Moulders who run injection presses of about 30 to 250 t often pull the sprue by hand or let it fall among the parts. They need a swing-arm sprue picker that stands on the fixed platen, reaches down into the open mould, grips the sprue and drops it beside the press. Dealers sell and install it, so a fitter with hand tools must be able to set it for each mould, and spares should be common ones. It is a middle-priced product. We are a small machine builder: tooling must pay for itself within a year's sales, and assembly is by hand.

The hall has oil mist and plastic dust. The press must not close on the arm, and its stop and guard must halt the picker through two channels. For a mould change, one person turns the picker 90° aside without tools and finds the same position again. The hand controller, with a 44-pole D-sub plug, is sold separately.

| Target or limit | Value |
|---|---|
| Volume | 400 a year |
| Load | 2 kg |
| Arm stroke | 650 mm |
| Hand's tip, lowered | at least 400 mm below platen top |
| Hand's tip, raised | at least 150 mm above it |
| Kick away from platen | 120 mm, ending up to 280 mm from its mould face |
| Swing | 50 to 90°, either side |
| Sprue turned before release | 90° |
| Time in mould | 2.5 s |
| Error when reported plumb | 10 mm at lowered hand |
| Drop of raised arm if air or power fails | 30 mm |
| Height over platen | 1,700 mm |
| Mass | 45 kg |
| Air | 0.5 to 0.8 MPa, rated at 0.6; G1/4 |
| Mains | 230 V, 30 W |
| Platen holes | four M10, 150 × 90 mm, front row 28 mm from mould face |

# The design

## What the mould asks of the arm

With the swing axis 590 mm over the platen, the jaw tips hang 393 mm below the axis when raised and 1,043 mm when lowered. That is 197 mm above the platen's top and 453 mm below it.

The hardest case for the swing is the arm level and run out. The load alone asks 2 × 9.81 × 1.03 = 20 N m; with the arm's own weight I estimate 40 N m.

At 1.5 m/s for the arm and 0.5 m/s for the kick, the moves in the mould take 2 × 0.43 + 2 × 0.24 + 0.1 = 1.4 s. The rest of the 2.5 s is for valves and ramps.

## Air, and a pivot instead of a crossbeam

A motor to lift arm and load would need 6.5 kg × 9.81 × 1.5 m/s = 96 W, against 30 W of mains. Every move runs between two ends, so air cylinders do it all.

A crossbeam would carry carriage, arm and load, about 13 kg, a metre aside: 13 × 9.81 × 1 = 128 N m on the column. Swinging asks 40. A telescopic arm would stand lower but needs a second guide, and a single stage fits: 590 + 870 + 25 + 14 = 1,499 mm.

## A swing angle that keeps its cushions

Shortening the swing with outside stops would halt the piston short of its end cushions. Instead the crank pin slides in a curved slot, and a 50 × 100 cylinder always makes its full stroke. The slot's radius, 330 mm, is the closed length of the cylinder, so moving the pin leaves plumb alone. The pin 24 mm from the middle gives 90°, 86 mm gives 50°, and the other half of the slot swings to the other side.

Level, the lever is 66 mm: 1,963 mm² × 0.6 MPa × 0.9 × 0.066 m = 70 N m. At 0.4 MPa, where a pressure switch stops the picker, over 46 N m remain.

The shaft runs in two 6205 bearings, 90 mm between centres. About 22 kg hangs some 0.3 m ahead of the column's middle, which puts roughly 0.8 kN on the front one; with the cylinder's push at 0.8 MPa the rear one sees up to 3.5 kN.

A switch on the cylinder would report plumb badly: 1 mm of piston on the 29 mm lever is 36 mm at the lowered hand. An inductive switch reads a finger of the crank at 175 mm radius instead, where 1 mm is 6 mm at the hand.

## Kicking the whole arm

A kick unit at the hand would enter the mould, and each kilogram there adds 10 N m to the 40, which passes the 46 available at low pressure. So the carriage slides on two 20 mm bars, 184 mm apart.

With the arm level, the bars carry 40 / 0.184 = 217 N each, in opposite directions. As free cantilevers they would bend about 1.1 mm each, up to 12 mm at the hand. An aluminium beam, 26 × 48 mm, beside each bar is at least three times as stiff against these forces and is tied to it by the end plate.

The clamped stops allow 204 mm of travel, and the kick can end 310 mm from the platen's mould face. The cylinder is 32 × 215. Shock absorbers take the 13 kg over 11 mm: 1.6 J / 0.011 m + 643 N at 0.8 MPa = 790 N on a stop. The front stop has a hand lever.

## One hollow shaft

The arm is a 25 mm shaft with a 15.8 mm bore, which carries the hand's tubes. Its two ball bushes are 83 mm apart. Level, the lower one takes (40 + 64 × 0.054) / 0.083 = 520 N, against a rating of 3.9 kN.

The 25 mm cylinder lifts with 412 mm² × 0.6 × 0.9 = 222 N against 64 N of weight. Its 728 mm stroke covers a stop block that can go 68 mm higher. A 50 mm absorber ends the way down and a 25 mm one the way up, with fixed bolts 1 mm before they bottom.

The cylinder's 10 mm rod keeps the shaft from turning. That saves a second guide but is soft when run out.

## Turning and gripping

A 20 mm rack piston turns an 18-tooth pinion through 90° in 14.1 mm, with 314 × 0.6 × 0.9 × 0.009 = 1.5 N m. It shares the swing valve, so the sprue turns on the way out.

In the gripper a 20 mm piston drives a 40° wedge between two rollers. Each jaw gets about 3 N m, or 88 N at its tooth. Stopping at the top within 24 mm throws the load with 2 × (47 − 9.8) = 74 N, which needs a friction of 0.42. Bare jaws cannot promise that, so they are serrated and carry two hardened points.

## When air or current fails

Swing, kick and arm valves close their ports at rest. The lock valve vents, and a spring pushes a pin under the tie plate; the raised arm sinks 25 mm onto it. The pin's bevelled underside lets an arm that stopped lower rise past.

The gripper's spring would open the jaws as soon as the air is lost. So a piloted non-return valve sits on the gripper valve's two outlets and shuts the air in; pressure on the release side opens it. With the air off, the jaws are freed by pulling the tube from the gripper.

Stop and guard act through two relays in series that feed all coils. The mould permit needs the arm reported up or swung out. The arm valve's down coil is live only swung out, or plumb with the mould open.

## Turning it aside

The column stands on a 170 mm disc. A ratchet lever with an M16 stud clamps it: 150 N at 104 mm gives 15.6 / (0.2 × 0.016) = 4.9 kN, or 415 N m against tipping over the rim. The overhang asks about 65. A sprung pin finds the working position in a hardened bush.

## Making 400 a year

- Pedestal, column, yoke and carriage are A356 sand castings: patterns cost far less than dies. They have 1.5° draft and 2.5 mm stock, and the column's two bearing seats are bored in one holding.
- End and tie plates, blocks, wrist and gripper bodies are milled from 6061 bar.
- Shafts and pins are turned steel. The sliding shafts are sawn from hardened stock, ground under size and chromed.
- The crank is plasma-cut S355, and the boxes are 1.5 mm folded sheet.
- Cylinders, bearings, ball bushes, valves and absorbers are bought.

## Hoses, assembly and service

A 34 mm conduit takes eight tubes and a sensor cable from the valve box to the carriage. A 12 mm sleeve takes three tubes and a lead on to the shaft's top. The arm's tubes are 8 mm, because 1.5 m/s draws about 5 l/s of free air.

The swing shaft goes into the column from the front with its bearings on. Crank, swing cylinder, boxes and kick frame follow, then the filled carriage slides on and the end plate closes the frame. The arm enters from below. The gripper comes off with four screws.

## Check against the brief

| Target | Verdict |
|---|---|
| 2 kg | swing and guide carry it; grip to be tested |
| Stroke, reach | met: 650; 453 below, 197 above |
| Kick | met: 120, ending up to 310 |
| Swing; turn | met by the linkage: 50 to 90°, the conduit's run on the second side to be tested; 90° |
| Time in mould | to be tested; 1.4 s of motion |
| Plumb | to be tested; 6 mm by geometry |
| Drop | met: 25 mm, raised arm |
| Height | about 1,500 mm without the rod lock, which has 200 mm left; to be checked with it |
| Mass | about 35 kg estimated; to be weighed |
| Air | met for the swing: 58 N m at 0.5 MPa; grip at 0.5 MPa to be tested; G1/4 inlet |
| Mains | picker alone 24 V × 0.9 A = 22 W with the rod lock's valve, before the supply's losses; to be tested with the hand controller |
| Platen holes, controller plug | met: four M10 slots at 150 × 90 mm, front row 28 mm from the mould face; 44-pole D-sub socket |
| Setting with hand tools | met: keys for the M5 and M6 stop screws, key and 16 mm spanner for the crank pin, 8 mm spanner for the plumb switch's bracket when the swing changes sides |
| Oil mist, plastic dust | open: the ball bushes are sealed, but the control box must get a gasket and tight grommets |
| Turning aside | met: 90°, no tools; 0.14 mm of play in pin and spigot, at 70 mm radius, is under 1 mm at the arm |
| Interlocks, two-channel stop | provided; to be tested |
| Common spares | met in part: bearings, bushes and valves are; the arm, kick and lock cylinders have special rods; a question for the buyer: may we stock these three ourselves? |
| Middle price, tooling payback | not costed; parts and the four castings' patterns have to be priced before release |

The weak spots, all still open:

- The swing relies on the cylinder's own 10 J cushions for an estimated 7.5 J. The swung mass and its speed have yet to be measured.
- With the arm run out, 1 N m of twist bends the anti-turn rod about 5 mm, or 5° at the hand. A 12 mm rod would halve that; whether the jaws need it has to be worked out.
- A lowered arm is held only by trapped air, so the need to hold it when a tube or seal fails is missed. Before release the arm cylinder must get a spring-applied rod lock, which the model doesn't have. With the arm up, only 18 mm of rod are free under the cylinder's nose, and the manifold's five stations are taken. The lock's place, a longer rod, the height they cost and the lock's valve have to be worked out. The jaws too hold by trapped air once the supply fails, and a torn tube still opens them; how long they keep 2 kg without air is to be tested before release.
- A blocked arm at the 50° setting and 0.8 MPa puts 185 N m on the keys. That is about 230 MPa in the cast yoke, less what the clamped faces carry. Sand-cast A356 yields near 165 MPa even in T6, so the yoke must get that temper and a 36 mm key, which brings about 140 MPa.
- The hand-tightened front stop has yet to prove, before release, that it holds 790 N.

design.py (build123d, millimetres) builds the pieces and their assembly, and ends with product, the parts list, where each made piece names the folder of its shop programs. Part 1 of 5:

FILE: design.py
"""Pneumatic swing-arm sprue picker, 650 mm stroke.

Base and column are drawn in the product's frame. What swings is drawn with the arm plumb:
x across, z up from the swing axis; on the carriage and the arm, y counts from the guide shaft.
"""

from dataclasses import dataclass
from functools import cache
from math import asin, atan2, cos, degrees, hypot, pi, radians, sin, sqrt, tan

from build123d import *


X, Y, Z = Vector(1, 0, 0), Vector(0, 1, 0), Vector(0, 0, 1)
SIDES = (1, -1)
LEAD = 0.5  # lead-in chamfer on bores and shaft ends
DRAFT, STOCK = 1.5, 2.5  # sand castings: draft angle, machining stock
PITCH = {3: 0.5, 4: 0.7, 5: 0.8, 6: 1, 8: 1.25, 10: 1.5, 12: 1.75, 16: 2}  # ISO 261 coarse
CLEAR = {3: 3.4, 4: 4.5, 5: 5.5, 6: 6.6, 8: 9, 10: 11, 12: 13.5}  # ISO 273 medium
SPRING_WASHER_T = 2.5  # DIN 7980 M10, DIN 127 M12
G18, G14 = (9.7, 0.907), (13.2, 1.337)  # ISO 228 ports: diameter, pitch
G6, CHROME = 0.01, 0.01  # shafts in ball bushes: under their size when plated (ISO 286 g6), and the hard chrome on each side

# Axes
AXIS_Z = 590  # swing axis over the platen
SWUNG, SWING_RANGE = 68, 90
ARM_Y = -200  # guide shaft ahead of the column, kick back
KICK = 120
STROKE, SUNK = 650, 25  # arm stroke; with the air off the arm sinks onto its lock pin
WRIST_TURN, JAW_OPEN, SWIVEL = 90, 15, 90

# Pedestal
FOOT_W, FOOT_D, FOOT_T = 184, 180, 17
FOOT_CLIP_X, FOOT_CLIP_Y, FOOT_NIP = 34, 58, 8
RELIEF_W, RELIEF_H = 80, 3
SLOT_X, SLOT_ROWS, SLOT_L = 75, (-62, 28), 22  # M10 platen screws, 150 x 90
BALL_WASHER = (10.5, 21, 6.5)  # DIN 6319 C and D, which take up the foot's draft: bore, outside, height
POST_W, POST_D, POST_R, WALL = 110, 76, 12, 8
ROOT_R = 5
FLANGE_D = 170
NECK_Z, DISC_Z, COLUMN_Z, SEAT_Z = 128, 144, 154, 167.5
WINDOW_Z = (30, 118)  # rear window for the lock lever
SPIGOT_D, PILOT_D, PILOT_H = 32, 122, 2
LOCK_WASHER_D, LOCK_WASHER_T, LEVER_ANGLE, LEVER_SLACK = 48, 6, 120, 75
INDEX_Y, INDEX_D, INDEX_DROP = -70, 6, 6
INDEX_BUSH = (INDEX_D + 0.03, 10, 10)  # DIN 179, hardened: bore, outside, length
LIMIT_Y, LIMIT_D, LIMIT_DROP = 72, 8, 5  # dowel in an arc groove
DISC_SCREWS = [(sx * 71, sy * 28) for sx in SIDES for sy in SIDES]

# Column
COLUMN_W, COLUMN_D, COLUMN_R = 114, 90, 14
SEAT_X = 62.5  # the screw seats begin here
LUG_W, LUG_Y, LUG_Z = 26, -81, 182
HEAD_D, HEAD_Y, BARREL_D, LIP_D = 84, 56, 68, 46  # bearing boss
PAD_X, PAD_W, PAD_SCREW_Y = 59, 56, 22
PADS = {310: 28, 380: 28, 520: 44}  # height over the platen: height of the pad
LOW_PAD, MID_PAD, TOP_PAD = PADS
WAY_D = 28  # cable way through the top pads
SWITCH_PAD_Y, SWITCH_PAD_Z, SWITCH_PAD_H, SWITCH_SCREW_X = 48, 383, 24, 16  # for the plumb switch's bracket

# Swing shaft and bearings
BEARING_6205, BEARING_6200 = (25, 33.6, 52, 15), (10, 16.4, 30, 9)  # bore, inner ring, outside, width
JOURNAL_D, _, HEAD_BORE, BEARING_W = BEARING_6205
FRONT_BEARING_Y, REAR_BEARING_Y = -54, 36
COVER_T, COVER_PCD = 5, 68
COLLAR_D, COLLAR_T, HUB_BORE = 48, 6, 32
KEY_W, KEY_H, KEY_L, KEYSEAT = 8, 7, 25, 4  # DIN 6885 A
KEYWAY = 3.3
YOKE_KEY_Y, CRANK_KEY_Y = -87, 71
TAIL_D, TAIL_PITCH, TAIL_L = 20, 1.5, 17
END_WASHER_D, END_WASHER_T = 44, 6

# Swing linkage
CRANK_Y, CRANK_T = 66, 19.05
PIVOT_DROP, SLOT_R = 400, 330  # the slot is centred on the cylinder's pivot
SLOT_HALF, SLOT_W, BAND_W, CRANK_HUB_D = 21, 10.2, 36, 60
PIN_X, ANGLE_STOP = 24, 19  # from the slot's middle: the pin across, its stops in degrees
PIN_FOOT_D, PIN_FOOT_T = 28, 8  # the pin's spacer bridges the slot
FLAG_R, FLAG_W, FLAG_ROOT = 175, 10, 24  # the crank's finger, which the plumb switch reads
CRANK_FIXTURE = ((-22, -42), (22, -42), (0, -100))  # holes that hold the crank while it is milled
PLUMB_Y, PLUMB_D, PLUMB_L, PLUMB_PROUD = 73, 8, 40, 12  # the switch, and how far it stands over its bracket
PLUMB_X = 1 - FLAG_W / 2  # the finger's edge passes the switch's middle 1 mm before plumb: 0.33 degrees, 6 mm at the lowered jaws
PLUMB_BRACKET_W, PLUMB_TRIM = 64, 7  # its slots trim the switch, and set it over for a swing to the other side
LINK_Y = 122  # plane of the swing cylinder
ROD_END_D, ROD_END_T, ROD_END_L, ROD_END_LIP, ROD_END_GAP = 42, 26, 49, 4, 28
POST_Y, POST_LUG_W, POST_AF, POST_STUD = 86, 42, 25.4, 26  # the pivot post stands on a lug of the column's flange
POST_JOURNAL, EYE_W, EYE_OFFSET, EYE_D, EYE_PLATE_T = 16, 21, 27, 40, 10  # ISO 15552 MP6 rear eye, bore 50
CAP_BOLTS = 46.5  # ISO 15552, bore 50
T_SLOT_W, T_SLOT_MOUTH, T_SLOT_DEPTH, T_SLOT_LIP, REED_L = 6.4, 5, 4.6, 1.2, 28  # in the swing cylinder's barrel, and the switch in it

# Kick frame
BAR_X, BAR_D = 92, 20
YOKE_Y, YOKE_WEB_Y, YOKE_REAR_Y = -108, -94, -68
YOKE_L, YOKE_H, YOKE_SOCKET = 296, 64, 20
YOKE_HUB_D, YOKE_BOSS_D, YOKE_RIB, YOKE_EAR_D = 60, 38, 14, 28
END_Y, END_T, END_RECESS = -530, 20, 3
END_L, END_H, END_CROWN_R, END_EDGE_R = 306, 56, 100, 3
BOW_R, BOW_DROP, THROAT_R, THROAT_DROP, THROAT_W = 88, 45, 90, 25, 92
NOTCH_R, NOTCH_AT = 32, (88, 50)
END_SINK_D, END_SINK = 22, 12
BEAM_X, BEAM_W, BEAM_H, BEAM_R = 133, 26, 48, 5
BEAM_WALL, BEAM_PORT_Z, BEAM_DOWEL = 2, 19, (5, 20)
BEAM_DOWEL_PLAY = 0.2  # one dowel locates each beam; the other has play and only keeps it from turning
KICK_STOP_T, KICK_STOP_X, KICK_STOP_Z, KICK_PINCH_Z = 20, (-18, 34), (-39, 18), -15
BUMPER_D, BUMPER_T = 39, 12
SLIT = 1.5
BAR_REAR_Y, BAR_FRONT_Y = YOKE_Y + YOKE_SOCKET, END_Y + END_T - END_RECESS
BAR_L, BEAM_L = BAR_REAR_Y - BAR_FRONT_Y, YOKE_Y - BAR_FRONT_Y - 0.5

# Carriage
TOP_Z, BOTTOM_Z, SIDE_X, SLAB_T = 88, -84, 78, 36
CYLINDER_X, BUFFER_X, KICK_Z = -52, 57, 41
CROWNS = ((0, 28), (CYLINDER_X, 22), (54, 21))  # the three ridges of its face: x, radius
EAR_R, LUG_R = 22, 17
FRONT_Y, REAR_Y, LUG_REAR_Y = -78, 56, 8
KICK_BUFFER_X, KICK_BUFFER_Z, LOBE_R = 8 - BAR_X, -32, 12  # shock absorbers of the kick, in a lobe under the ear
KICK_NOSE_GAP = 10  # between lug and kick cylinder, for the locknut that sets its ports upright
LM25, LM20 = (25, 40, 58), (20, 32, 42)  # linear ball bushes: bore, outside, length
CLIP_40, CLIP_32 = (42.5, 1.85, 1.75), (33.7, 1.3, 1.2)  # DIN 472: groove diameter and width, ring thickness
BUSH_INSET, BUSH_SEAT_DEPTH, SHAFT_WAY_D = 5, 146, 34
CYLINDER_SEAT_Z, CYLINDER_BORE, PORT_WINDOW_D = -74, 32, 18
BUFFER_PLAIN = 26
END_STOP_Y, END_STOP_RIB_R, END_STOP_L, END_STOP_HEAD = 31, 9, 45, 5.3  # two M8 bolts in a rib behind the guide shaft end the arm's stroke
SIGHTS = ((CYLINDER_X, TOP_Z, 58, 10, -12), (BUFFER_X, TOP_Z, 72, 8.5, -7), (BUFFER_X, BOTTOM_Z, -64, 8.5, -7))  # slots: x, from z, to z, width, floor
SIDE_SCREW_Y, BRACKET_SCREW_Z, LOCK_SCREW_Z = 11.5, 73, -66
PAD_ENDS, PAD_RUN_R = (65, -45), 8  # the side faces are milled above and below these heights
BRACKET_TOP_Z, BRACKET_T, BRACKET_R = 90, 2.66, 3
SLEEVE_X, CONDUIT_X, CONDUIT_Y = 121, -114, 32

# Arm
SHAFT_D, SHAFT_BORE, SHAFT_TOP_Z = 25, 15.8, 830
STOP_Z, STOP_T, STOP_X, STOP_W, STOP_PINCH_X = 748, 14, (-27, 68), 40, -20
STOP_LOBE_W, STOP_LOBE_Y = 18, 38  # meets the end stop
TIE_Z, TIE_T, TIE_X, TIE_W, TIE_SOCKET = -142, 12, (-64, 72), 40, 10
TIE_LOBE_W, TIE_LOBE_Y, TIE_PINCH_Y, TIE_SLIT = 28, 36, 29, 2.4
SHAFT_SCREW_D, SHAFT_SCREW_PITCH, SHAFT_SCREW_L, SHAFT_SCREW_BORE = 18, 1.5, 16, 13  # hollow; it draws the shaft onto the floor of its socket
SHAFT_SCREW_AF, SHAFT_SCREW_H = 28.575, 5  # 1 1/8 inch hexagon bar
TARGET_LOBE_X, TARGET_H = 46, 4  # the steel bolt head that the arm-up switch sees, and its lobe of the tie plate
STRIKER_H, STRIKER_AF = 12, 17.462  # 11/16 inch hexagon bar
TIE_FIRST_Z, TIE_PITCH, TIE_PAIR = 106, 132, 5  # cable ties
ELBOW_Z, ELBOW_REACH, ELBOW_BEND, ELBOW_ANGLE = 870, 56, 16, 58
SHAFT_END_Z = TIE_Z - TIE_SOCKET
STOP_RISE = SHAFT_TOP_Z - STOP_Z - STOP_T  # the stop block can be set so much higher, up to the elbow

# Arm lock
LOCK_T, LOCK_Y, LOCK_SPAN = 8, (-18, 40), (-48, -176)
SENSOR_Z, SENSOR_BLOCK_H, SENSOR_BLOCK_X, SENSOR_GAP = -121, 26, 112, 1
SENSOR_Y = 27  # behind the up buffer, whose cap stays three ranges from the switch's face
LOCK_PIN_D, LOCK_STROKE, LOCK_BODY, LOCK_BODY_L, LOCK_SCREW, LOCK_PISTON = 8, 10, 32, 60, 10, 36
LOCK_CATCH, LOCK_NOSE = 6, 7  # the pin reaches so far under the tie plate; its underside is bevelled like a latch
LOCK_Z, LOCK_X = TIE_Z - TIE_T - LOCK_PIN_D / 2, SIDE_X + LOCK_T

# Wrist
WRIST_TOP_Z, WRIST_Z, WRIST_W, WRIST_Y = TIE_Z - TIE_T, -226, 76, (-22, 30)
BAY_W, BAY_Z, BAY_R = 52, -180, 7
WRIST_SCREWS = [(sx * 32, sy * 12) for sx in SIDES for sy in SIDES]
FLUTES_Z, FLUTE_W, FLUTE_DEPTH = range(-186, -224, -6), 2.4, 0.6
PISTON_D, SEAL_ROOT, SEAL_W = 20, 16.8, 2.5  # greased O-ring 17 x 1.8, squeezed 11%
AIR_ROOM_D = 16  # recess in a piston's stop, so that the air can start it
EASE_D, EASE_HALF, EASE_ANGLE = 21, 11, 30  # the rack's bore is eased at its mouths and past the pinion, so that no edge shaves a seal
CUSHION_T, CUSHION_PROUD = 3, 1  # urethane rings that stop the rack
MODULE, TEETH, BACKLASH, PINION_W = 1, 18, 0.1, 14
RACK_Y, RACK_Z, RACK_L, RACK_FLAT, RACK_GAPS, RACK_SEAL = 14, -205, 50, 34, 9, 21
PINION_BORE, PINION_D, PINION_TOP_D, PINION_HUB_D, PINION_END_Z = 22, 12, 8, 15, -254
BUSH_TOP_Z, BUSH_FLANGE_D, BUSH_FLANGE_T, BUSH_SCREW_X = -215.5, 38, 4, 14.5
TOP_BUSH = (8, 12, 10)  # ISO 2795 sintered bush
CAP_W, CAP_T, CAP_SCREW, CAP_SEAL_D, CAP_SEAL_H = 30, 5, 11, 24, 1.2
PITCH_R = MODULE * TEETH / 2
RACK_TRAVEL = radians(WRIST_TURN) * PITCH_R
CAP_SPIGOT = round((WRIST_W - RACK_L - RACK_TRAVEL) / 2 - CUSHION_PROUD - 0.02, 1)
EASE_RAMP = (EASE_D - PISTON_D) / 2 / tan(radians(EASE_ANGLE))
PINION_FLOOR_Z = RACK_Z + PINION_W / 2 + 0.2

# Gripper
GRIP_TOP_Z, GRIP_END_Z, GRIP_W, GRIP_D = -227, -336, 30, 26
CLAMP_H, CLAMP_FLAT, CLAMP_GAP = 24, 4.5, 0.5
CLAMP_SCREWS = [(sx * 10.5, z) for sx in SIDES for z in (-233, -245)]
GRIP_BORE_Z, GRIP_PORT_Z, GRIP_FLUTE_X, GRIP_FLUTE_Z = -266, -261, 8, (-260, -320)
GRIP_STROKE, GRIP_PISTON_L, MAGNET_T, GUIDE_L = 14.5, 12, 3, 8
WEDGE_D, WEDGE_ANGLE, WEDGE_TIP = 14, 20, 0.8
PLATE_T, PLATE_SCREW = 2.66, (11, -330)
PLATE_HALF = ((15, -324), (15, -338), (18, -346), (18, -364), (15, -378), (8, -382))
PIVOT_X, PIVOT_Z, PIVOT_D = 8, -372, 6
FINGER_W, ROLLER_AT, ROLLER_D, ROLLER_W, ROLLER_PIN = 12, (2.3, 20), 8, 5, 3
JAW_L, JAW_T, TOOTH_Z, SPRING_Z, SPRING_FLOOR = 46, 5, -34, -8, -2.5
TOOTH_L, TOOTH_PROUD, TOOTH_ASIDE = 12, 1.5, 2.5  # the two points pass each other, each into a pocket of the other jaw
SERRATIONS, SERRATION_DEPTH = [TOOTH_Z + 4 * k for k in (-2, -1, 1, 2)], 1.6  # 90 degree grooves across the jaw
REED_Y, REED_Z, SPRUE_SWITCH_L = -9, -322, 28
RETURN_SPRING, JAW_SPRING = (1.6, 18.5, 11, 80), (0.5, 4.5, 14, 20)  # wire, outside, active coils, free length
GRIP_PISTON_Z = GRIP_BORE_Z - GRIP_STROKE
WEDGE_TOP_Z = GRIP_PISTON_Z - GRIP_PISTON_L - MAGNET_T
WEDGE_TIP_Z = round(PIVOT_Z + ROLLER_AT[1] + (ROLLER_D / 2 / cos(radians(WEDGE_ANGLE)) + WEDGE_TIP - PIVOT_X - ROLLER_AT[0]) / tan(radians(WEDGE_ANGLE)), 1)
RETURN_SPRING_L, JAW_SPRING_L = WEDGE_TOP_Z - GRIP_END_Z - GUIDE_L, 2 * (PIVOT_X + SPRING_FLOOR)

# Boxes: x runs up the column and z away from it
SHEET_T, SHEET_R, BOX_W, BOX_Y = 1.52, 1.5, 106, -5
VALVE_BOX_Z, VALVE_BOX_H, VALVE_BOX_D, BEVEL_H, BEVEL_ANGLE = 498, 292, 117, 54, 30
LID_LAP, LID_LAP_TIP, LID_SCREW_X, LID_SCREW_Z, LID_PLAY = 20, 2, 60, 13, 0.2
GLAND_DEPTH, GROMMET_D, SUPPLY_HOLE, SWING_HOLE = 60, 20, (18, 0), (-86, 82)
MANIFOLD_X, MANIFOLD_L, MANIFOLD_W, MANIFOLD_H, MANIFOLD_FOOT = -54, 100, 54, 22, 4
MANIFOLD_STUDS, VALVE_PITCH, VALVE_H, VALVE_PORT_Y = ((45, 33), (-45, -33)), 16, 27, 10
VALVE_W, VALVE_SCREWS, SILENCER_Y, CHECK_H = 15, ((4.5, 21), (-4.5, -21)), 18, 14
STATIONS = ("swing", "kick", "gripper", "arm", "lock")
VALVE_X = {name: (k - 2) * VALVE_PITCH for k, name in enumerate(STATIONS)}
CONTROL_BOX_Z, CONTROL_BOX_H, CONTROL_BOX_D, CABLE_DEPTH, REED_HOLE = 413, 264, 46.5, 21, (-14, 28)
PRESS_THREAD, PRESS_FLANGE_T = 18, 3  # IEC 61076-2-106 panel socket
MAINS_AT, MAINS_THREAD = (-104, 22), 16  # IEC 61076-2-111 M12 inlet, in the rear wall
DSUB_AT, DSUB_POSTS, DSUB_WINDOW = (-60, 37), 47, (11, 40.6, 2)  # IEC 60807-3 shell size 3, in the rear wall
PILLARS = [(sx * 120, sy * 42) for sx in SIDES for sy in SIDES]
SUPPLY_X, SUPPLY_STUD_Y, EARTH_AT, LID_EARTH_AT = -66, 44, (-106, -5), (-104, -20)
CLIP_AT, CLIP_REACH, CLIP_R = (75, 17), 11, 3.7  # P-clip for the sensor trunk, on a pillar in the valve box
BOARD_X, BOARD_L, BOARD_W, BOARD_T, STANDOFF_H = 31, 128, 92, 1.6, 8
BOARD_HOLES = [(sx * 59, sy * 41) for sx in SIDES for sy in SIDES]
COILS = ("outward", "inward", "forward", "back", "grip", "release", "down", "up")
SOCKETS = {**{name: (56, 9 * (k - 3.5)) for k, name in enumerate(COILS)}, "carriage": (36, 40), "lock": (22, 40), "air": (11, 40),
           "swung in": (16, -39), "swung out": (30, -39), "24 V": (-57, 32), "permit": (-57, 17), "stop A": (-57, -3), "stop B": (-57, -23),
           "pendant": (-40, -39), "controller": (-10, -39)}
REGULATOR_X, SHELF_Z = -97, 294


@dataclass(frozen=True)
class Buffer:
    """A shock absorber with a threaded body of 1.5 pitch."""

    d: float
    length: float
    stroke: float
    rod: float
    cap_d: float
    cap_h: float


DOWN_BUFFER, UP_BUFFER = Buffer(20, 98, 50, 6, 18, 12), Buffer(20, 70, 25, 6, 18, 12)
KICK_BUFFER = Buffer(14, 56, 12, 4, 11, 5)
BUFFER_SPARE = 1  # a fixed stop ends each stroke so far before its absorber bottoms


# ---------------------------------------------------------------- features


def mouth(at, way, x=None):
    """A place whose z points along way."""
    return (Plane(at, z_dir=way) if x is None else Plane(at, x_dir=x, z_dir=way)).location


def block(xs, ys, zs, mode=Mode.ADD):
    """A box between two limits on each axis."""
    with Locations(tuple(sum(limits) / 2 for limits in (xs, ys, zs))):
        Box(*(abs(b - a) for a, b in (xs, ys, zs)), mode=mode)


def peg(at, way, d, length, mode=Mode.ADD):
    """A cylinder that starts at a point and runs along way."""
    with Locations(mouth(at, way)):
        Cylinder(d / 2, length, align=(Align.CENTER, Align.CENTER, Align.MIN), mode=mode)


def spin(points, mode=Mode.ADD):
    """Revolves an outline (r, z) about z."""
    with BuildSketch(Plane.XZ) as section:
        Polygon(*points, align=None)
    revolve(section.sketch, Axis.Z, mode=mode)


def hexagon(af, z0, z1, mode=Mode.ADD):
    with BuildSketch(Plane.XY.offset(z0)) as section:
        RegularPolygon(af / 2, 6, major_radius=False)
    extrude(section.sketch, z1 - z0, dir=Z, mode=mode)


def prism(sketch, plane, start, end, mode=Mode.ADD):
    """Extrudes a flat sketch, laid on plane, from start to end along the plane's normal."""
    extrude(plane.offset(start) * sketch, end - start, dir=plane.z_dir, mode=mode)


def prism_y(sketch, y0, y1, mode=Mode.ADD):
    """Extrudes a sketch drawn in x and z from y0 to y1."""
    prism(sketch, Plane.XZ, -y1, -y0, mode)


def drafted(sketch, front, rear, parting=0):
    """A sketch drawn in x and z at the parting, drawn forward and back with draft."""
    face = (Plane.XZ.offset(-parting) * sketch).face()
    with BuildPart() as part:
        for reach, way in ((front, -Y), (rear, Y)):
            if reach:
                extrude(face if face.normal_at().dot(way) > 0 else -face, reach, taper=DRAFT)
    return part.part


def patch(xs, ys, r=0):
    with BuildSketch() as sketch:
        with Locations((sum(xs) / 2, sum(ys) / 2)):
            Rectangle(abs(xs[1] - xs[0]), abs(ys[1] - ys[0]))
        if r:
            fillet(sketch.vertices(), r)
    return sketch.sketch


def disc(d, at=(0, 0)):
    with BuildSketch() as sketch:
        with Locations(at):
            Circle(d / 2)
    return sketch.sketch


def corners(sketch, *spots):
    """The vertices nearest to these points."""
    return [sketch.vertices().sort_by_distance((*spot, 0))[0] for spot in spots]


def mirrored(*spots):
    return [(s * x, y) for x, y in spots for s in SIDES]


def tangent_band(a, ra, b, rb):
    """The four corners of the band that joins two circles by their outer tangents."""
    along = atan2(b[1] - a[1], b[0] - a[0])
    spread = pi / 2 - atan2(ra - rb, sqrt(hypot(b[0] - a[0], b[1] - a[1]) ** 2 - (ra - rb) ** 2))
    return [(c[0] + r * cos(along + s * spread), c[1] + r * sin(along + s * spread)) for c, r, s in ((a, ra, -1), (b, rb, -1), (b, rb, 1), (a, ra, 1))]


@dataclass(frozen=True)
class Holes:
    """Like holes that enter at spots and run along way. kind: drill, flat (a flat floor), ream, bore or tap."""

    kind: str
    d: float
    depth: float
    way: Vector
    spots: list
    through: bool = False
    lead: float = 0
    fine: float = 0

    @property
    def pitch(self):
        return self.fine or PITCH[self.d]

    @property
    def core(self):
        """Diameter and depth of the drilled hole."""
        if self.kind == "tap":
            return round(self.d - self.pitch + 0.001, 1), self.depth + (0 if self.through else 3 * self.pitch)
        if self.kind == "ream":
            return round(self.d - (0.2 if self.d < 13 else 0.5), 1), self.depth + (0 if self.through else 1)
        return self.d, self.depth

    @property
    def outline(self):
        r, (core, deep) = self.d / 2, self.core
        points = [(0, 0), (r + self.lead, 0), *([(r, self.lead)] if self.lead else []), (r, self.depth)]
        if self.through or self.kind in ("flat", "bore"):
            return points + [(0, self.depth)]
        if core < self.d:
            points += [(core / 2, self.depth), (core / 2, deep)]
        return points + [(0, deep + core / 2 * tan(radians(31)))]


def cutter(holes):
    with BuildPart() as part:
        spin(holes.outline)
    return part.part


def drill(*sets):
    for holes in sets:
        tool = cutter(holes)
        with Locations([mouth(spot, holes.way) for spot in holes.spots]):
            add(tool, mode=Mode.SUBTRACT)


@dataclass(frozen=True)
class Turning:
    """A turned piece along z: steps, bores and grooves as (diameter, from, to), its edges broken by lead."""

    steps: list
    bores: list = ()
    grooves: list = ()
    lead: float = LEAD

    def side(self, steps, out):
        points = []
        for k, (d, z0, z1) in enumerate(steps):
            for z, other, way in ((z0, k - 1, 1), (z1, k + 1, -1)):
                proud = not 0 <= other < len(steps) or out * (d - steps[other][0]) > 2 * self.lead
                points += [(d / 2 - out * self.lead, z), (d / 2, z + way * self.lead)][::way] if proud and self.lead else [(d / 2, z)]
        return points

    @property
    def outside(self):
        return self.side(self.steps, 1)

    @property
    def inside(self):
        return self.side(self.bores, -1) or [(0, self.steps[0][1]), (0, self.steps[-1][2])]


def turned(turning):
    spin(turning.outside + turning.inside[::-1])
    for root, z0, z1 in turning.grooves:
        rim = max(step[0] for step in turning.steps)
        spin([(root / 2, z0), (rim, z0), (rim, z1), (root / 2, z1)], Mode.SUBTRACT)


def ring(bore, outside, length, lead=0.3):
    return Turning([(outside, 0, length)], [(bore, 0, length)], lead=lead)


def make_turned(turning, *holes):
    with BuildPart() as part:
        turned(turning)
        drill(*holes)
    return part.part


@dataclass(frozen=True)
class Flange:
    """A leg that leaves its sheet toward side (degrees from +x); outline, holes and windows (u, v, width, length, radius) as (along the leg, along the bend)."""

    side: float
    reach: float
    span: tuple
    outline: list
    holes: list = ()
    angle: float = 90
    windows: list = ()


@dataclass(frozen=True)
class Sheet:
    """Bent sheet: the outline and holes (x, y, d) of the face that stays flat, and its flanges."""

    t: float
    r: float
    outline: list
    holes: list = ()
    flanges: list = ()


def window(x, y, w, h, r):
    with BuildSketch() as sketch:
        with Locations((x, y)):
            RectangleRounded(w, h, r)
    return sketch.sketch


def panel(outline, holes, windows=()):
    with BuildSketch() as sketch:
        Polygon(*outline, align=None)
        for x, y, d in holes:
            with Locations((x, y)):
                Circle(d / 2, mode=Mode.SUBTRACT)
        for sizes in windows:
            add(window(*sizes), mode=Mode.SUBTRACT)
    return sketch.sketch


def oblong(xs, ys):
    return [(xs[0], ys[0]), (xs[1], ys[0]), (xs[1], ys[1]), (xs[0], ys[1])]


def make_sheet(sheet):
    outer = sheet.r + sheet.t
    with BuildPart() as part:
        prism(panel(sheet.outline, sheet.holes), Plane.XY, 0, sheet.t)
        for flange in sheet.flanges:
            out, a = X.rotate(Axis.Z, flange.side), radians(flange.angle)
            along, root = Z.cross(out), out * flange.reach
            edge = Plane(root, x_dir=along, z_dir=out) * patch(flange.span, (0, sheet.t))
            revolve(edge, Axis(root + Z * outer, -along), flange.angle)
            leg = Plane(root + out * outer * sin(a) + Z * outer * (1 - cos(a)), x_dir=out * cos(a) + Z * sin(a), z_dir=Z * cos(a) - out * sin(a))
            prism(panel(flange.outline, flange.holes, flange.windows), leg, 0, sheet.t)
    return part.part


# ---------------------------------------------------------------- base and swivel


def post_section(w, d, r):
    """Plan of an upright wall, with draft from the parting at y = 0."""
    lean = d / 2 * tan(radians(DRAFT))
    with BuildSketch() as sketch:
        Polygon((w / 2, 0), (w / 2 - lean, d / 2), (lean - w / 2, d / 2), (-w / 2, 0), (lean - w / 2, -d / 2), (w / 2 - lean, -d / 2), align=None)
        fillet([v for v in sketch.vertices() if abs(v.Y) > 1], r)
    return sketch.sketch


def round_flange(z0, z1):
    with BuildPart() as part:
        add(drafted(patch((-FLANGE_D, FLANGE_D), (z0, z1)), FLANGE_D / 2 + 1, FLANGE_D / 2 + 1))
        peg((0, 0, z0 - 1), Z, FLANGE_D, z1 - z0 + 2, Mode.INTERSECT)
    return part.part


def root_edges(part, z, w, d):
    """Where the rear half of an upright of w x d meets a drafted face near height z."""
    boxes = [(edge, edge.bounding_box()) for edge in part.edges()]
    inside = lambda b: max(-b.min.X, b.max.X) < w / 2 + 0.1 and 1 < b.max.Y < d / 2 + 0.1
    return [edge for edge, b in boxes if inside(b) and z - 3 < b.min.Z and b.max.Z < z + 3]


FLANGE_LEAN = FLANGE_D / 2 * tan(radians(DRAFT))


@cache
def pedestal_casting():
    """The outside as cast, with stock under the foot and on the flange."""
    w, d = FOOT_W / 2, FOOT_D / 2
    half = [(w - FOOT_NIP, -d), (w - 2, FOOT_NIP - d), (w, 0), (w - 1, d - FOOT_CLIP_Y), (w - FOOT_CLIP_X, d)]
    with BuildPart() as part:
        add(drafted(patch((-FOOT_W, FOOT_W), (-STOCK - FLANGE_LEAN, FOOT_T)), d + 1, d + 1))
        prism(post_section(POST_W, POST_D, POST_R), Plane.XY, FOOT_T / 2, DISC_Z)
        add(round_flange(NECK_Z - 1, DISC_Z + STOCK + FLANGE_LEAN))
        split(bisect_by=Plane.ZX)
        fillet(root_edges(part, FOOT_T, POST_W, POST_D) + root_edges(part, NECK_Z, POST_W, POST_D), ROOT_R)
        mirror(about=Plane.ZX)
        prism(panel(half + [(-x, y) for x, y in half[::-1]], ()), Plane.XY, -10, 2 * DISC_Z, Mode.INTERSECT)
    return part.part


@cache
def pedestal_room(beyond=10):
    """The hollow, open below and through the rear window; it runs on by beyond."""
    w, d, roof = POST_W - 2 * WALL, POST_D - 2 * WALL, NECK_Z - STOCK
    with BuildPart() as part:
        add(drafted(patch((-w / 2, w / 2), (-beyond - 10, roof), POST_R / 2 + 1), d / 2, d / 2))
        fillet([e for e in part.edges() if abs(e.center().Y) > d / 2 - 0.1], ROOT_R)
        add(drafted(patch((0.5 - w / 2, w / 2 - 0.5), WINDOW_Z, 8), 0, POST_D / 2 + beyond))
    return part.part


def foot_slots():
    with BuildSketch() as sketch:
        with Locations(mirrored(*((SLOT_X, y) for y in SLOT_ROWS))):
            SlotOverall(SLOT_L, CLEAR[10], rotation=90)
    return sketch.sketch


def limit_groove():
    with BuildSketch() as sketch:
        SlotArc(CenterArc((0, 0), LIMIT_Y, 90, SWIVEL, mode=Mode.PRIVATE), LIMIT_D + 0.2)
    return sketch.sketch


PEDESTAL_TOP_HOLES = [
    Holes("bore", SPIGOT_D, DISC_Z - NECK_Z, -Z, [(0, 0, DISC_Z)], through=True, lead=LEAD),
    Holes("bore", INDEX_BUSH[1] - 0.03, INDEX_BUSH[2], -Z, [(0, INDEX_Y, DISC_Z)], lead=LEAD),
]
WASHER_SEAT = Holes("flat", LOCK_WASHER_D + 2, 2 * STOCK, Z, [(0, 0, NECK_Z - 2 * STOCK)])


def make_pedestal():
    with BuildPart() as part:
        add(pedestal_casting())
        add(pedestal_room(), mode=Mode.SUBTRACT)
        block((-FOOT_W, FOOT_W), (-FOOT_D, FOOT_D), (0, DISC_Z), Mode.INTERSECT)
        block((-RELIEF_W / 2, RELIEF_W / 2), (-FOOT_D, FOOT_D), (0, RELIEF_H), Mode.SUBTRACT)
        prism(foot_slots(), Plane.XY, 0, FOOT_T + 1, Mode.SUBTRACT)
        prism(limit_groove(), Plane.XY, DISC_Z - LIMIT_DROP - 1, DISC_Z, Mode.SUBTRACT)
        drill(*PEDESTAL_TOP_HOLES, WASHER_SEAT)
    return part.part


DISC_T = COLUMN_Z - DISC_Z
SPIGOT_L = DISC_Z - NECK_Z - 1
DISC = Turning([(SPIGOT_D - 0.06, -SPIGOT_L, 0), (FLANGE_D, 0, DISC_T), (PILOT_D - 0.1, DISC_T, DISC_T + PILOT_H)])
DISC_HOLES = [
    Holes("tap", 16, SPIGOT_L + DISC_T + PILOT_H, -Z, [(0, 0, DISC_T + PILOT_H)], through=True),
    Holes("tap", 10, DISC_T, -Z, [(x, y, DISC_T) for x, y in DISC_SCREWS], through=True),
    Holes("drill", INDEX_D + 0.3, DISC_T, -Z, [(0, INDEX_Y, DISC_T)], through=True),
    Holes("ream", LIMIT_D - 0.03, DISC_T, -Z, [(0, LIMIT_Y, DISC_T)], through=True),
]


def make_swivel_disc():
    return make_turned(DISC, *DISC_HOLES)


LOCK_WASHER = ring(17, LOCK_WASHER_D, LOCK_WASHER_T, LEAD)


def make_lock_washer():
    return make_turned(LOCK_WASHER)


# ---------------------------------------------------------------- column and swing drive

PIVOT_Z_COLUMN = AXIS_Z - PIVOT_DROP


def arch(w, d, r, bottom):
    """An upright of w x d, round over the swing axis, with edges of radius r."""
    with BuildSketch() as sketch:
        add(patch((-w / 2, w / 2), (bottom, AXIS_Z)))
        add(disc(w, (0, AXIS_Z)))
    with BuildPart() as part:
        add(drafted(sketch.sketch, d / 2, d / 2))
        fillet([e for e in part.edges() if abs(e.center().Y) > d / 2 - 0.1 and e.center().Z > bottom + 5], r)
    return part.part


def at_pad_root(b):
    on_wall = abs(b.center().X) > COLUMN_W / 2 - 1 and max(-b.min.X, b.max.X) < COLUMN_W / 2 + 0.01
    return on_wall and b.max.Y > 1 and any(max(z - b.min.Z, b.max.Z - z) < h / 2 + 0.1 for z, h in PADS.items())


@cache
def column_casting():
    """The outside as cast, with stock on flange, pads and bosses."""
    reach, lug = HEAD_Y + STOCK, POST_LUG_W / 2
    with BuildPart() as part:
        add(arch(COLUMN_W, COLUMN_D, COLUMN_R, COLUMN_Z + 2))
        add(round_flange(COLUMN_Z - STOCK - FLANGE_LEAN, SEAT_Z + STOCK))
        for z, h in PADS.items():
            add(drafted(patch((-PAD_X - STOCK - 1, PAD_X + STOCK + 1), (z - h / 2, z + h / 2), 2), PAD_W / 2, PAD_W / 2))
        split(bisect_by=Plane.ZX)
        fillet(root_edges(part, SEAT_Z + STOCK, COLUMN_W, COLUMN_D), ROOT_R)
        fillet([e for e in part.edges() if at_pad_root(e.bounding_box())], 2.5)
        mirror(about=Plane.ZX)
        add(drafted(disc(HEAD_D + 3, (0, AXIS_Z)), reach, reach))
        add(drafted(patch((-PAD_W / 2, PAD_W / 2), (SWITCH_PAD_Z - SWITCH_PAD_H / 2, SWITCH_PAD_Z + SWITCH_PAD_H / 2), 5), 0, SWITCH_PAD_Y + STOCK))
        fillet([e for e in part.edges() if abs(e.center().Y - COLUMN_D / 2) < 0.01 and abs(e.center().Z - SWITCH_PAD_Z) < SWITCH_PAD_H and e.length < PAD_W], 2.5)
        add(drafted(patch((-lug, lug), (COLUMN_Z + 2, PIVOT_Z_COLUMN + lug), 8), 0, POST_Y + STOCK))
        fillet([e for e in part.edges(Select.NEW) if e.center().Z > SEAT_Z], 3)
        add(drafted(patch((-LUG_W / 2 - 2, LUG_W / 2 + 2), (COLUMN_Z + 2, LUG_Z + 2), 5), -LUG_Y, 0))
    return part.part


@cache
def column_room(beyond=10):
    """The hollow round the bearing barrel, and the cable ways; both run on by beyond."""
    with BuildPart() as part:
        add(arch(COLUMN_W - 2 * WALL, COLUMN_D - 2 * WALL, COLUMN_R - WALL, COLUMN_Z - beyond))
        for way in SIDES:
            with Locations(mouth((0, 0, AXIS_Z), Y * way)):
                Cone(BARREL_D / 2, BARREL_D / 2 + 1.5, COLUMN_D / 2, align=(Align.CENTER, Align.CENTER, Align.MIN), mode=Mode.SUBTRACT)
        fillet([e for e in part.edges().filter_by(GeomType.CIRCLE) if e.is_closed and abs(e.center().Y) > 1], 4)
        peg((-PAD_X - beyond, 0, TOP_PAD), X, WAY_D, 2 * (PAD_X + beyond))
    return part.part


COVER_SCREWS = [(COVER_PCD / 2 * cos(radians(a)), COVER_PCD / 2 * sin(radians(a))) for a in range(45, 360, 90)]
COLUMN_FRONT_HOLES = [
    Holes("flat", LIP_D, 2 * HEAD_Y, Y, [(0, -HEAD_Y, AXIS_Z)], through=True),
    Holes("bore", HEAD_BORE, HEAD_Y + REAR_BEARING_Y + BEARING_W, Y, [(0, -HEAD_Y, AXIS_Z)], lead=1),
    Holes("tap", 5, 13, Y, [(x, -HEAD_Y, AXIS_Z + z) for x, z in COVER_SCREWS]),
]
COLUMN_REAR_HOLES = [
    Holes("tap", 16, POST_STUD + 4, -Y, [(0, POST_Y, PIVOT_Z_COLUMN)]),
    Holes("tap", 5, SWITCH_PAD_Y - COLUMN_D / 2 + WALL, -Y, [(s * SWITCH_SCREW_X, SWITCH_PAD_Y, SWITCH_PAD_Z) for s in SIDES], through=True),
]
COLUMN_SIDE_HOLES = {s: Holes("tap", 6, PAD_X - COLUMN_W / 2 + WALL + 1, X * -s, [(s * PAD_X, y * PAD_SCREW_Y, z) for z in pads for y in SIDES], through=True)
                     for s, pads in ((1, (LOW_PAD, TOP_PAD)), (-1, PADS))}
PILOT_RECESS = Holes("flat", PILOT_D, PILOT_H + 0.5, Z, [(0, 0, COLUMN_Z)])
COLUMN_FOOT_HOLES = [
    Holes("drill", CLEAR[10], SEAT_Z - COLUMN_Z, Z, [(x, y, COLUMN_Z) for x, y in DISC_SCREWS], through=True),
    Holes("tap", 12, LUG_Z - COLUMN_Z + 2, Z, [(0, INDEX_Y, COLUMN_Z)], through=True),
    Holes("ream", LIMIT_D + 0.03, 6, Z, [(0, LIMIT_Y, COLUMN_Z)]),
]


def make_column():
    with BuildPart() as part:
        add(column_casting())
        add(column_room(), mode=Mode.SUBTRACT)
        block((-FLANGE_D, FLANGE_D), (-FLANGE_D, FLANGE_D), (0, COLUMN_Z), Mode.SUBTRACT)
        for s in SIDES:
            block((s * SEAT_X, s * FLANGE_D), (-FLANGE_D, FLANGE_D), (SEAT_Z, LUG_Z), Mode.SUBTRACT)
            block((s * PAD_X, s * FLANGE_D), (-FLANGE_D, FLANGE_D), (LUG_Z, AXIS_Z), Mode.SUBTRACT)
            block((-COLUMN_W, COLUMN_W), (s * HEAD_Y, s * FLANGE_D), (AXIS_Z - COLUMN_W, AXIS_Z + COLUMN_W), Mode.SUBTRACT)
        for y, z in ((POST_Y, PIVOT_Z_COLUMN), (SWITCH_PAD_Y, SWITCH_PAD_Z)):
            block((-COLUMN_W, COLUMN_W), (y, FLANGE_D), (z - POST_LUG_W, z + POST_LUG_W), Mode.SUBTRACT)
        drill(*COLUMN_FRONT_HOLES, *COLUMN_REAR_HOLES, *COLUMN_SIDE_HOLES.values(), PILOT_RECESS, *COLUMN_FOOT_HOLES)
    return part.part


COVER_SPIGOT = HEAD_Y + FRONT_BEARING_Y
COVER = Turning([(HEAD_BORE - 0.1, -COVER_SPIGOT, 0), (HEAD_D, 0, COVER_T)], [(LIP_D, -COVER_SPIGOT, 0), (HUB_BORE + 2, 0, COVER_T)])
COVER_HOLES = Holes("drill", CLEAR[5], COVER_T, -Z, [(x, y, COVER_T) for x, y in COVER_SCREWS], through=True, lead=2.85)


def make_bearing_cover():
    return make_turned(COVER, COVER_HOLES)


BEARING_GAP = REAR_BEARING_Y - FRONT_BEARING_Y - BEARING_W
OUTER_SPACER = ring(LIP_D, HEAD_BORE - 0.2, BEARING_GAP)
INNER_SPACER = ring(JOURNAL_D + 0.2, 31.5, BEARING_GAP)
CRANK_SPACER_L = CRANK_Y - REAR_BEARING_Y - BEARING_W
CRANK_SPACER = Turning([(33, 0, 1.5), (40, 1.5, CRANK_SPACER_L)], [(JOURNAL_D + 0.2, 0, CRANK_SPACER_L)], lead=0.3)
END_WASHER = ring(CLEAR[10], END_WASHER_D, END_WASHER_T, LEAD)


def make_outer_spacer():
    return make_turned(OUTER_SPACER)


def make_inner_spacer():
    return make_turned(INNER_SPACER)


def make_crank_spacer():
    with BuildPart() as part:
        turned(CRANK_SPACER)
        block((0, JOURNAL_D / 2 + KEYWAY), (-KEY_W / 2 - 0.25, KEY_W / 2 + 0.25), (0, CRANK_SPACER_L), Mode.SUBTRACT)
    return part.part


def make_end_washer():
    return make_turned(END_WASHER)


# The swing shaft's z is the product's y; it is relieved between its two bearing seats.
SHAFT_NOSE, SHAFT_NECK = YOKE_Y + 1, CRANK_Y + CRANK_T - 0.7
SWING_SHAFT = Turning(
    [(HUB_BORE - 0.02, SHAFT_NOSE, YOKE_REAR_Y), (COLLAR_D, YOKE_REAR_Y, YOKE_REAR_Y + COLLAR_T), (HUB_BORE, YOKE_REAR_Y + COLLAR_T, FRONT_BEARING_Y),
     (JOURNAL_D + 0.01, FRONT_BEARING_Y, REAR_BEARING_Y + BEARING_W), (JOURNAL_D - 0.02, REAR_BEARING_Y + BEARING_W, SHAFT_NECK), (TAIL_D, SHAFT_NECK, SHAFT_NECK + TAIL_L)],
    grooves=[(JOURNAL_D - 0.2, FRONT_BEARING_Y + BEARING_W + 1, REAR_BEARING_Y - 1), (TAIL_D - 2.3, SHAFT_NECK, SHAFT_NECK + 3)])
SHAFT_THREAD = Holes("tap", 10, 22, Z, [(0, 0, SHAFT_NOSE)])
KEYSEATS = ((YOKE_KEY_Y, HUB_BORE / 2 - KEYSEAT), (CRANK_KEY_Y, JOURNAL_D / 2 - KEYSEAT))  # middle, floor


def key_outline():
    with BuildSketch() as sketch:
        SlotOverall(KEY_L, KEY_W)
    return sketch.sketch


def make_swing_shaft():
    with BuildPart() as part:
        turned(SWING_SHAFT)
        drill(SHAFT_THREAD)
        for middle, floor in KEYSEATS:
            prism(key_outline(), Plane((0, 0, middle), x_dir=Z, z_dir=X), floor, COLLAR_D / 2, Mode.SUBTRACT)
    return part.part


def on_slot(angle):
    """Across and up from the swing axis, so many degrees along the crank's slot."""
    return SLOT_R * sin(radians(angle)), SLOT_R * cos(radians(angle)) - PIVOT_DROP


def crank_band(width):
    with BuildSketch() as sketch:
        SlotArc(CenterArc((0, -PIVOT_DROP), SLOT_R, 90 - SLOT_HALF, 2 * SLOT_HALF, mode=Mode.PRIVATE), width)
    return sketch.sketch


def crank_outline():
    foot, rail = on_slot(8), on_slot(0)[1] - BAND_W / 2
    with BuildSketch() as sketch:
        add(crank_band(BAND_W))
        Circle(CRANK_HUB_D / 2)
        Polygon(*tangent_band((0, 0), CRANK_HUB_D / 2, (0, foot[1]), foot[0]), align=None)
        fillet(corners(sketch, *mirrored((foot[0], foot[1] + BAND_W / 2))), 25)
        Polygon((FLAG_W / 2, -FLAG_R), (FLAG_ROOT / 2, rail + 1), (-FLAG_ROOT / 2, rail + 1), (-FLAG_W / 2, -FLAG_R), align=None)
        fillet(corners(sketch, *mirrored((FLAG_ROOT / 2, rail))), 8)
    return sketch.sketch


CRANK_BORE = Holes("bore", JOURNAL_D, CRANK_T, -Z, [(0, 0, CRANK_T)], through=True, lead=LEAD)
CRANK_FIXTURE_HOLES = Holes("drill", CLEAR[6], CRANK_T, -Z, [(x, y, CRANK_T) for x, y in CRANK_FIXTURE], through=True)


def make_crank_plate():
    with BuildPart() as part:
        prism(crank_outline(), Plane.XY, 0, CRANK_T)
        prism(crank_band(SLOT_W), Plane.XY, 0, CRANK_T, Mode.SUBTRACT)
        drill(CRANK_BORE, CRANK_FIXTURE_HOLES)
        block((0, JOURNAL_D / 2 + KEYWAY), (-KEY_W / 2, KEY_W / 2), (0, CRANK_T), Mode.SUBTRACT)
    return part.part


PIN_BEARING_Y = LINK_Y - ROD_END_T / 2 + ROD_END_LIP
PIN_SPACER_L = PIN_BEARING_Y - CRANK_Y - CRANK_T
PIN_SPACER = Turning([(PIN_FOOT_D, 0, PIN_FOOT_T), (22, PIN_FOOT_T, PIN_SPACER_L - 3), (15, PIN_SPACER_L - 3, PIN_SPACER_L)], [(10.2, 0, PIN_SPACER_L)], lead=0.3)


def make_pin_spacer():
    return make_turned(PIN_SPACER)


def rod_end_outline():
    with BuildSketch() as sketch:
        Circle(ROD_END_D / 2)
        Polygon((0, -ROD_END_D / 2), (ROD_END_L, -ROD_END_T / 2), (ROD_END_L, ROD_END_T / 2), (0, ROD_END_D / 2), align=None)
    return sketch.sketch


ROD_END_HOLES = [
    Holes("flat", 26, ROD_END_T, -Z, [(0, 0, ROD_END_T)], through=True),
    Holes("bore", BEARING_6200[2] - 0.02, ROD_END_T - ROD_END_LIP, -Z, [(0, 0, ROD_END_T)], lead=LEAD),
]
ROD_END_THREAD = Holes("tap", 16, ROD_END_L - ROD_END_GAP + 2.5, -X, [(ROD_END_L, 0, ROD_END_T / 2)], fine=1.5)


def make_rod_end():
    with BuildPart() as part:
        prism(rod_end_outline(), Plane.XY, 0, ROD_END_T)
        drill(*ROD_END_HOLES, ROD_END_THREAD)
    return part.part


POST_HEX_L = LINK_Y - EYE_W / 2 - 0.1 - POST_Y
POST_END = POST_HEX_L + EYE_W + 0.2
PIVOT_POST = Turning([(16, -POST_STUD, 0), (POST_AF / cos(pi / 6), 0, POST_HEX_L), (POST_JOURNAL - 0.05, POST_HEX_L, POST_END)], grooves=[(13, -3, 0)])
POST_THREAD = Holes("tap", 8, 16, -Z, [(0, 0, POST_END)])


def make_pivot_post():
    with BuildPart() as part:
        turned(PIVOT_POST)
        hexagon(POST_AF, -POST_END, POST_END, Mode.INTERSECT)
        drill(POST_THREAD)
    return part.part


PLUMB_FACE_Z = AXIS_Z - FLAG_R - SENSOR_GAP
PLUMB_SHELF_Z = PLUMB_FACE_Z - PLUMB_PROUD


def plumb_bracket():
    """A shelf for the plumb switch, with a slotted leg on the column's rear pad. Its x runs outward from the pad."""
    outer, half, reach, drop = BRACKET_T + BRACKET_R, PLUMB_BRACKET_W / 2, PLUMB_Y - SWITCH_PAD_Y, PLUMB_SHELF_Z - SWITCH_PAD_Z
    slots = [(drop - outer, s * SWITCH_SCREW_X, CLEAR[5], CLEAR[5] + 2 * PLUMB_TRIM, 2.5) for s in SIDES]
    leg = Flange(180, -outer, (-half, half), oblong((0, drop + 9 - outer), (-half, half)), windows=slots)
    return Sheet(BRACKET_T, BRACKET_R, oblong((outer, reach + 9), (-half, half)), [(reach, 0, PLUMB_D + 0.2)], [leg])

def make_plumb_bracket():
    return make_sheet(plumb_bracket())


# ---------------------------------------------------------------- kick frame


def yoke_outline():
    with BuildSketch() as sketch:
        add(patch((-YOKE_L / 2, YOKE_L / 2), (-YOKE_H / 2, YOKE_H / 2), 8))
        with Locations(mirrored((BAR_X, KICK_Z - 10))):
            SlotCenterToCenter(20, YOKE_EAR_D, rotation=90)
        fillet(corners(sketch, *mirrored(*((BAR_X + s * YOKE_EAR_D / 2, YOKE_H / 2) for s in SIDES))), 6)
    return sketch.sketch


@cache
def yoke_casting():
    """As cast: a web with hub, bar bosses and rib behind it, and stock on both faces."""
    with BuildSketch() as bosses:
        Circle(YOKE_HUB_D / 2 - 3)
        Rectangle(2 * BAR_X, YOKE_RIB)
        with Locations(mirrored((BAR_X, 0))):
            Circle(YOKE_BOSS_D / 2)
        fillet([v for v in bosses.vertices() if abs(abs(v.Y) - YOKE_RIB / 2) < 0.01], 10)
    with BuildPart() as part:
        add(drafted(yoke_outline(), YOKE_WEB_Y - YOKE_Y + STOCK, 0, YOKE_WEB_Y))
        add(drafted(bosses.sketch, 0, YOKE_REAR_Y - YOKE_WEB_Y + STOCK, YOKE_WEB_Y))
        fillet(max(part.faces().filter_by(Plane.XZ).filter_by(lambda f: f.inner_wires()), key=lambda f: f.area).inner_wires()[0].edges(), 3)
    return part.part


BEAM_PORTS = [(sx * BEAM_X, sz * BEAM_PORT_Z) for sx in SIDES for sz in SIDES]
YOKE_FRONT_HOLES = [
    Holes("bore", HUB_BORE, YOKE_REAR_Y - YOKE_Y, Y, [(0, YOKE_Y, 0)], through=True, lead=LEAD),
    Holes("drill", CLEAR[12], YOKE_REAR_Y - YOKE_Y, Y, [(s * BAR_X, YOKE_Y, 0) for s in SIDES], through=True),
    Holes("bore", BAR_D + 0.01, YOKE_SOCKET, Y, [(s * BAR_X, YOKE_Y, 0) for s in SIDES], lead=LEAD),
    Holes("tap", 10, YOKE_WEB_Y - YOKE_Y, Y, [(s * BAR_X, YOKE_Y, KICK_Z) for s in SIDES], through=True, fine=1.25),
    Holes("drill", CLEAR[5], YOKE_WEB_Y - YOKE_Y, Y, [(x, YOKE_Y, z) for x, z in BEAM_PORTS], through=True),
]
YOKE_SINK, BEAM_SINK = 13, 2
YOKE_REAR_HOLES = [
    Holes("flat", 20, YOKE_SINK, -Y, [(s * BAR_X, YOKE_REAR_Y, 0) for s in SIDES]),
    Holes("flat", 11, BEAM_SINK, -Y, [(x, YOKE_WEB_Y, z) for x, z in BEAM_PORTS]),
]


def make_yoke():
    with BuildPart() as part:
        add(yoke_casting())
        block((-YOKE_L, YOKE_L), (YOKE_Y, YOKE_REAR_Y), (-YOKE_H, YOKE_H), Mode.INTERSECT)
        drill(*YOKE_FRONT_HOLES, *YOKE_REAR_HOLES)
        block((0, HUB_BORE / 2 + KEYWAY), (YOKE_Y, YOKE_REAR_Y), (-KEY_W / 2, KEY_W / 2), Mode.SUBTRACT)
    return part.part


KICK_BAR = Turning([(BAR_D - G6 - 2 * CHROME, 0, BAR_L)], lead=1)
BAR_THREADS = [Holes("tap", 12, 28, Z, [(0, 0, 0)]), Holes("tap", 12, 28, -Z, [(0, 0, BAR_L)])]


def make_kick_bar():
    return make_turned(KICK_BAR, *BAR_THREADS)


BEAM_THREADS = Holes("tap", 5, 16, Z, [(0, s * BEAM_PORT_Z, 0) for s in SIDES], through=True)
BEAM_DOWEL_HOLES = [
    Holes("ream", BEAM_DOWEL[0] + 0.02, BEAM_DOWEL[1] / 2 + 1, -Z, [(0, BEAM_PORT_Z, BEAM_L)], lead=0.3),
    Holes("drill", BEAM_DOWEL[0] + BEAM_DOWEL_PLAY, BEAM_DOWEL[1] / 2 + 1, -Z, [(0, -BEAM_PORT_Z, BEAM_L)], lead=0.3),
]


def beam_section():
    """An extruded tube with two ports: screws at the yoke, dowels at the end plate."""
    w, h = BEAM_W / 2 - BEAM_WALL, BEAM_H / 2 - BEAM_WALL
    with BuildSketch() as void:
        add(patch((-w, w), (-h, h), BEAM_R - BEAM_WALL))
        with Locations([(0, s * (BEAM_PORT_Z + 5)) for s in SIDES]):
            SlotCenterToCenter(10, 8.5, rotation=90, mode=Mode.SUBTRACT)
        fillet(corners(void, *mirrored((4.25, h), (4.25, -h))), 1)
    with BuildSketch() as sketch:
        RectangleRounded(BEAM_W, BEAM_H, BEAM_R)
        add(void.sketch, mode=Mode.SUBTRACT)
        with Locations([spot[:2] for spot in BEAM_THREADS.spots]):
            Circle(BEAM_THREADS.core[0] / 2, mode=Mode.SUBTRACT)
    return sketch.sketch


def make_side_beam():
    with BuildPart() as part:
        prism(beam_section(), Plane.XY, 0, BEAM_L)
        drill(BEAM_THREADS, *BEAM_DOWEL_HOLES)
    return part.part


def end_plate_outline():
    """Two wings and the bow between them, notched for the kick cylinder on either side."""
    h, w = END_H / 2, THROAT_W / 2
    with BuildSketch() as throat:
        add(disc(2 * THROAT_R, (0, THROAT_R - THROAT_DROP)))
        Rectangle(THROAT_W, 2 * END_H, mode=Mode.INTERSECT)
    with BuildSketch() as bow:
        add(disc(2 * BOW_R, (0, BOW_R - BOW_DROP)))
        add(patch((-BOW_R, BOW_R), (-END_H, 0)), mode=Mode.INTERSECT)
    with BuildSketch() as sketch:
        with Locations(mirrored((END_L / 2 - END_CROWN_R, 0))):
            Circle(END_CROWN_R)
        Rectangle(2 * END_L, END_H, mode=Mode.INTERSECT)
        add(bow.sketch)
        add(throat.sketch, mode=Mode.SUBTRACT)
        with Locations(mirrored(NOTCH_AT)):
            Circle(NOTCH_R, mode=Mode.SUBTRACT)
        for spots, r in ((((END_L / 2, h), (END_L / 2, -h)), 4), (((w, -h / 2),), 14), (((w, h),), 10), (((w + 5, -h),), 40),
                         (((NOTCH_AT[0] - NOTCH_R * 0.7, h), (NOTCH_AT[0] + NOTCH_R * 0.7, h)), 10)):
            fillet(corners(sketch, *mirrored(*spots)), r)
    return sketch.sketch


def beam_pockets():
    with BuildSketch() as sketch:
        with Locations(mirrored((BEAM_X, 0))):
            RectangleRounded(BEAM_W + 0.6, BEAM_H + 0.6, BEAM_R + 0.2)
    return sketch.sketch


END_FRONT_HOLES = [
    Holes("drill", CLEAR[12], END_T, -Z, [(s * BAR_X, 0, END_T) for s in SIDES], through=True),
    Holes("flat", END_SINK_D, END_SINK, -Z, [(s * BAR_X, 0, END_T) for s in SIDES], lead=1),
]
END_REAR_HOLES = [
    Holes("flat", BAR_D + 0.1, END_RECESS, Z, [(s * BAR_X, 0, 0) for s in SIDES], lead=LEAD),
    Holes("ream", BEAM_DOWEL[0] - 0.02, BEAM_DOWEL[1] / 2, Z, [(x, z, END_RECESS) for x, z in BEAM_PORTS], lead=0.3),
]


def make_end_plate():
    with BuildPart() as part:
        prism(end_plate_outline(), Plane.XY, 0, END_T)
        fillet(part.faces().sort_by(Axis.Z)[-1].edges(), END_EDGE_R)
        prism(beam_pockets(), Plane.XY, 0, END_RECESS, Mode.SUBTRACT)
        drill(*END_FRONT_HOLES, *END_REAR_HOLES)
    return part.part


def pinch(size, start, way, half, rest):
    """Holes for a screw across a slit: clear for half, then tapped for rest."""
    return [Holes("drill", CLEAR[size], half, way, [start]), Holes("tap", size, rest, -way, [tuple(Vector(start) + way * (half + rest))], through=True)]


def kick_stop_outline():
    return patch(KICK_STOP_X, KICK_STOP_Z, 2)


KICK_STOP_BORE = Holes("bore", BAR_D + 0.01, KICK_STOP_T, -Z, [(0, 0, KICK_STOP_T)], through=True, lead=LEAD)
KICK_STOP_PINCH = pinch(6, (KICK_STOP_X[1], KICK_PINCH_Z, KICK_STOP_T / 2), -X, KICK_STOP_X[1], -KICK_STOP_X[0])


def make_kick_stop():
    with BuildPart() as part:
        prism(kick_stop_outline(), Plane.XY, 0, KICK_STOP_T)
        drill(KICK_STOP_BORE, *KICK_STOP_PINCH)
        block((-SLIT / 2, SLIT / 2), (KICK_STOP_Z[0], 0), (0, KICK_STOP_T), Mode.SUBTRACT)
    return part.part


# ---------------------------------------------------------------- carriage


def carriage_section():
    with BuildSketch() as sketch:
        add(post_section(2 * (SIDE_X + STOCK), SLAB_T, 3))
        for x, r in CROWNS:
            add(disc(2 * r, (x, 0)))
        fillet([v for v in sketch.vertices() if abs(abs(v.Y) - SLAB_T / 2) < 0.01 and abs(v.X) < SIDE_X - 5], 10)
        add(disc(2 * END_STOP_RIB_R, (0, END_STOP_Y)))
        Polygon(*tangent_band((0, 0), SLAB_T / 2, (0, END_STOP_Y), END_STOP_RIB_R), align=None)
        fillet(corners(sketch, *mirrored((END_STOP_RIB_R + 2, CROWNS[0][1] - 2))), 8)
    return sketch.sketch


def ear_outline(side, lug):
    """Round a bar, with the cylinder's lug above it if asked; the ear that meets the stops has the absorbers' lobe below."""
    bar, r = (side * BAR_X, 0), EAR_R + (1 if lug else 0.5)
    bosses = [((side * BAR_X, KICK_Z), LUG_R + 1)] * lug + [((KICK_BUFFER_X, KICK_BUFFER_Z), LOBE_R + r - EAR_R)] * (side < 0)
    with BuildSketch() as sketch:
        add(disc(2 * r, bar))
        for at, radius in bosses:
            add(disc(2 * radius, at))
            Polygon(*tangent_band(bar, r, at, radius), align=None)
    return sketch.sketch


@cache
def carriage_casting():
    """As cast, with stock on its ends, sides and ears."""
    low, high = BOTTOM_Z - STOCK - 1, TOP_Z + STOCK + 1
    with BuildPart() as part:
        prism(carriage_section(), Plane.XY, low - 1, high + 1)
        add(drafted(patch((-BAR_X, BAR_X), (low, high)), SLAB_T, REAR_Y), mode=Mode.INTERSECT)
        for s in SIDES:
            add(drafted(ear_outline(s, True), STOCK - FRONT_Y, LUG_REAR_Y))
            add(drafted(ear_outline(s, False), 0, REAR_Y + STOCK))
        at_ear_root = lambda b: BAR_X - EAR_R - 5 < abs(b.center().X) < SIDE_X + STOCK + 0.1 and max(-b.min.Y, b.max.Y) < SLAB_T / 2 + 0.01 and max(-b.min.Z, b.max.Z) < PAD_ENDS[0] - 5
        fillet([e for e in part.edges() if at_ear_root(e.bounding_box())], 2.5)
    return part.part


def sight_outline(x, z0, z1, width):
    with BuildSketch() as sketch:
        beyond = z0 + (10 if z0 > z1 else -10)
        with Locations((x, (beyond + z1) / 2)):
            SlotCenterToCenter(abs(beyond - z1), width, rotation=90)
    return sketch.sketch
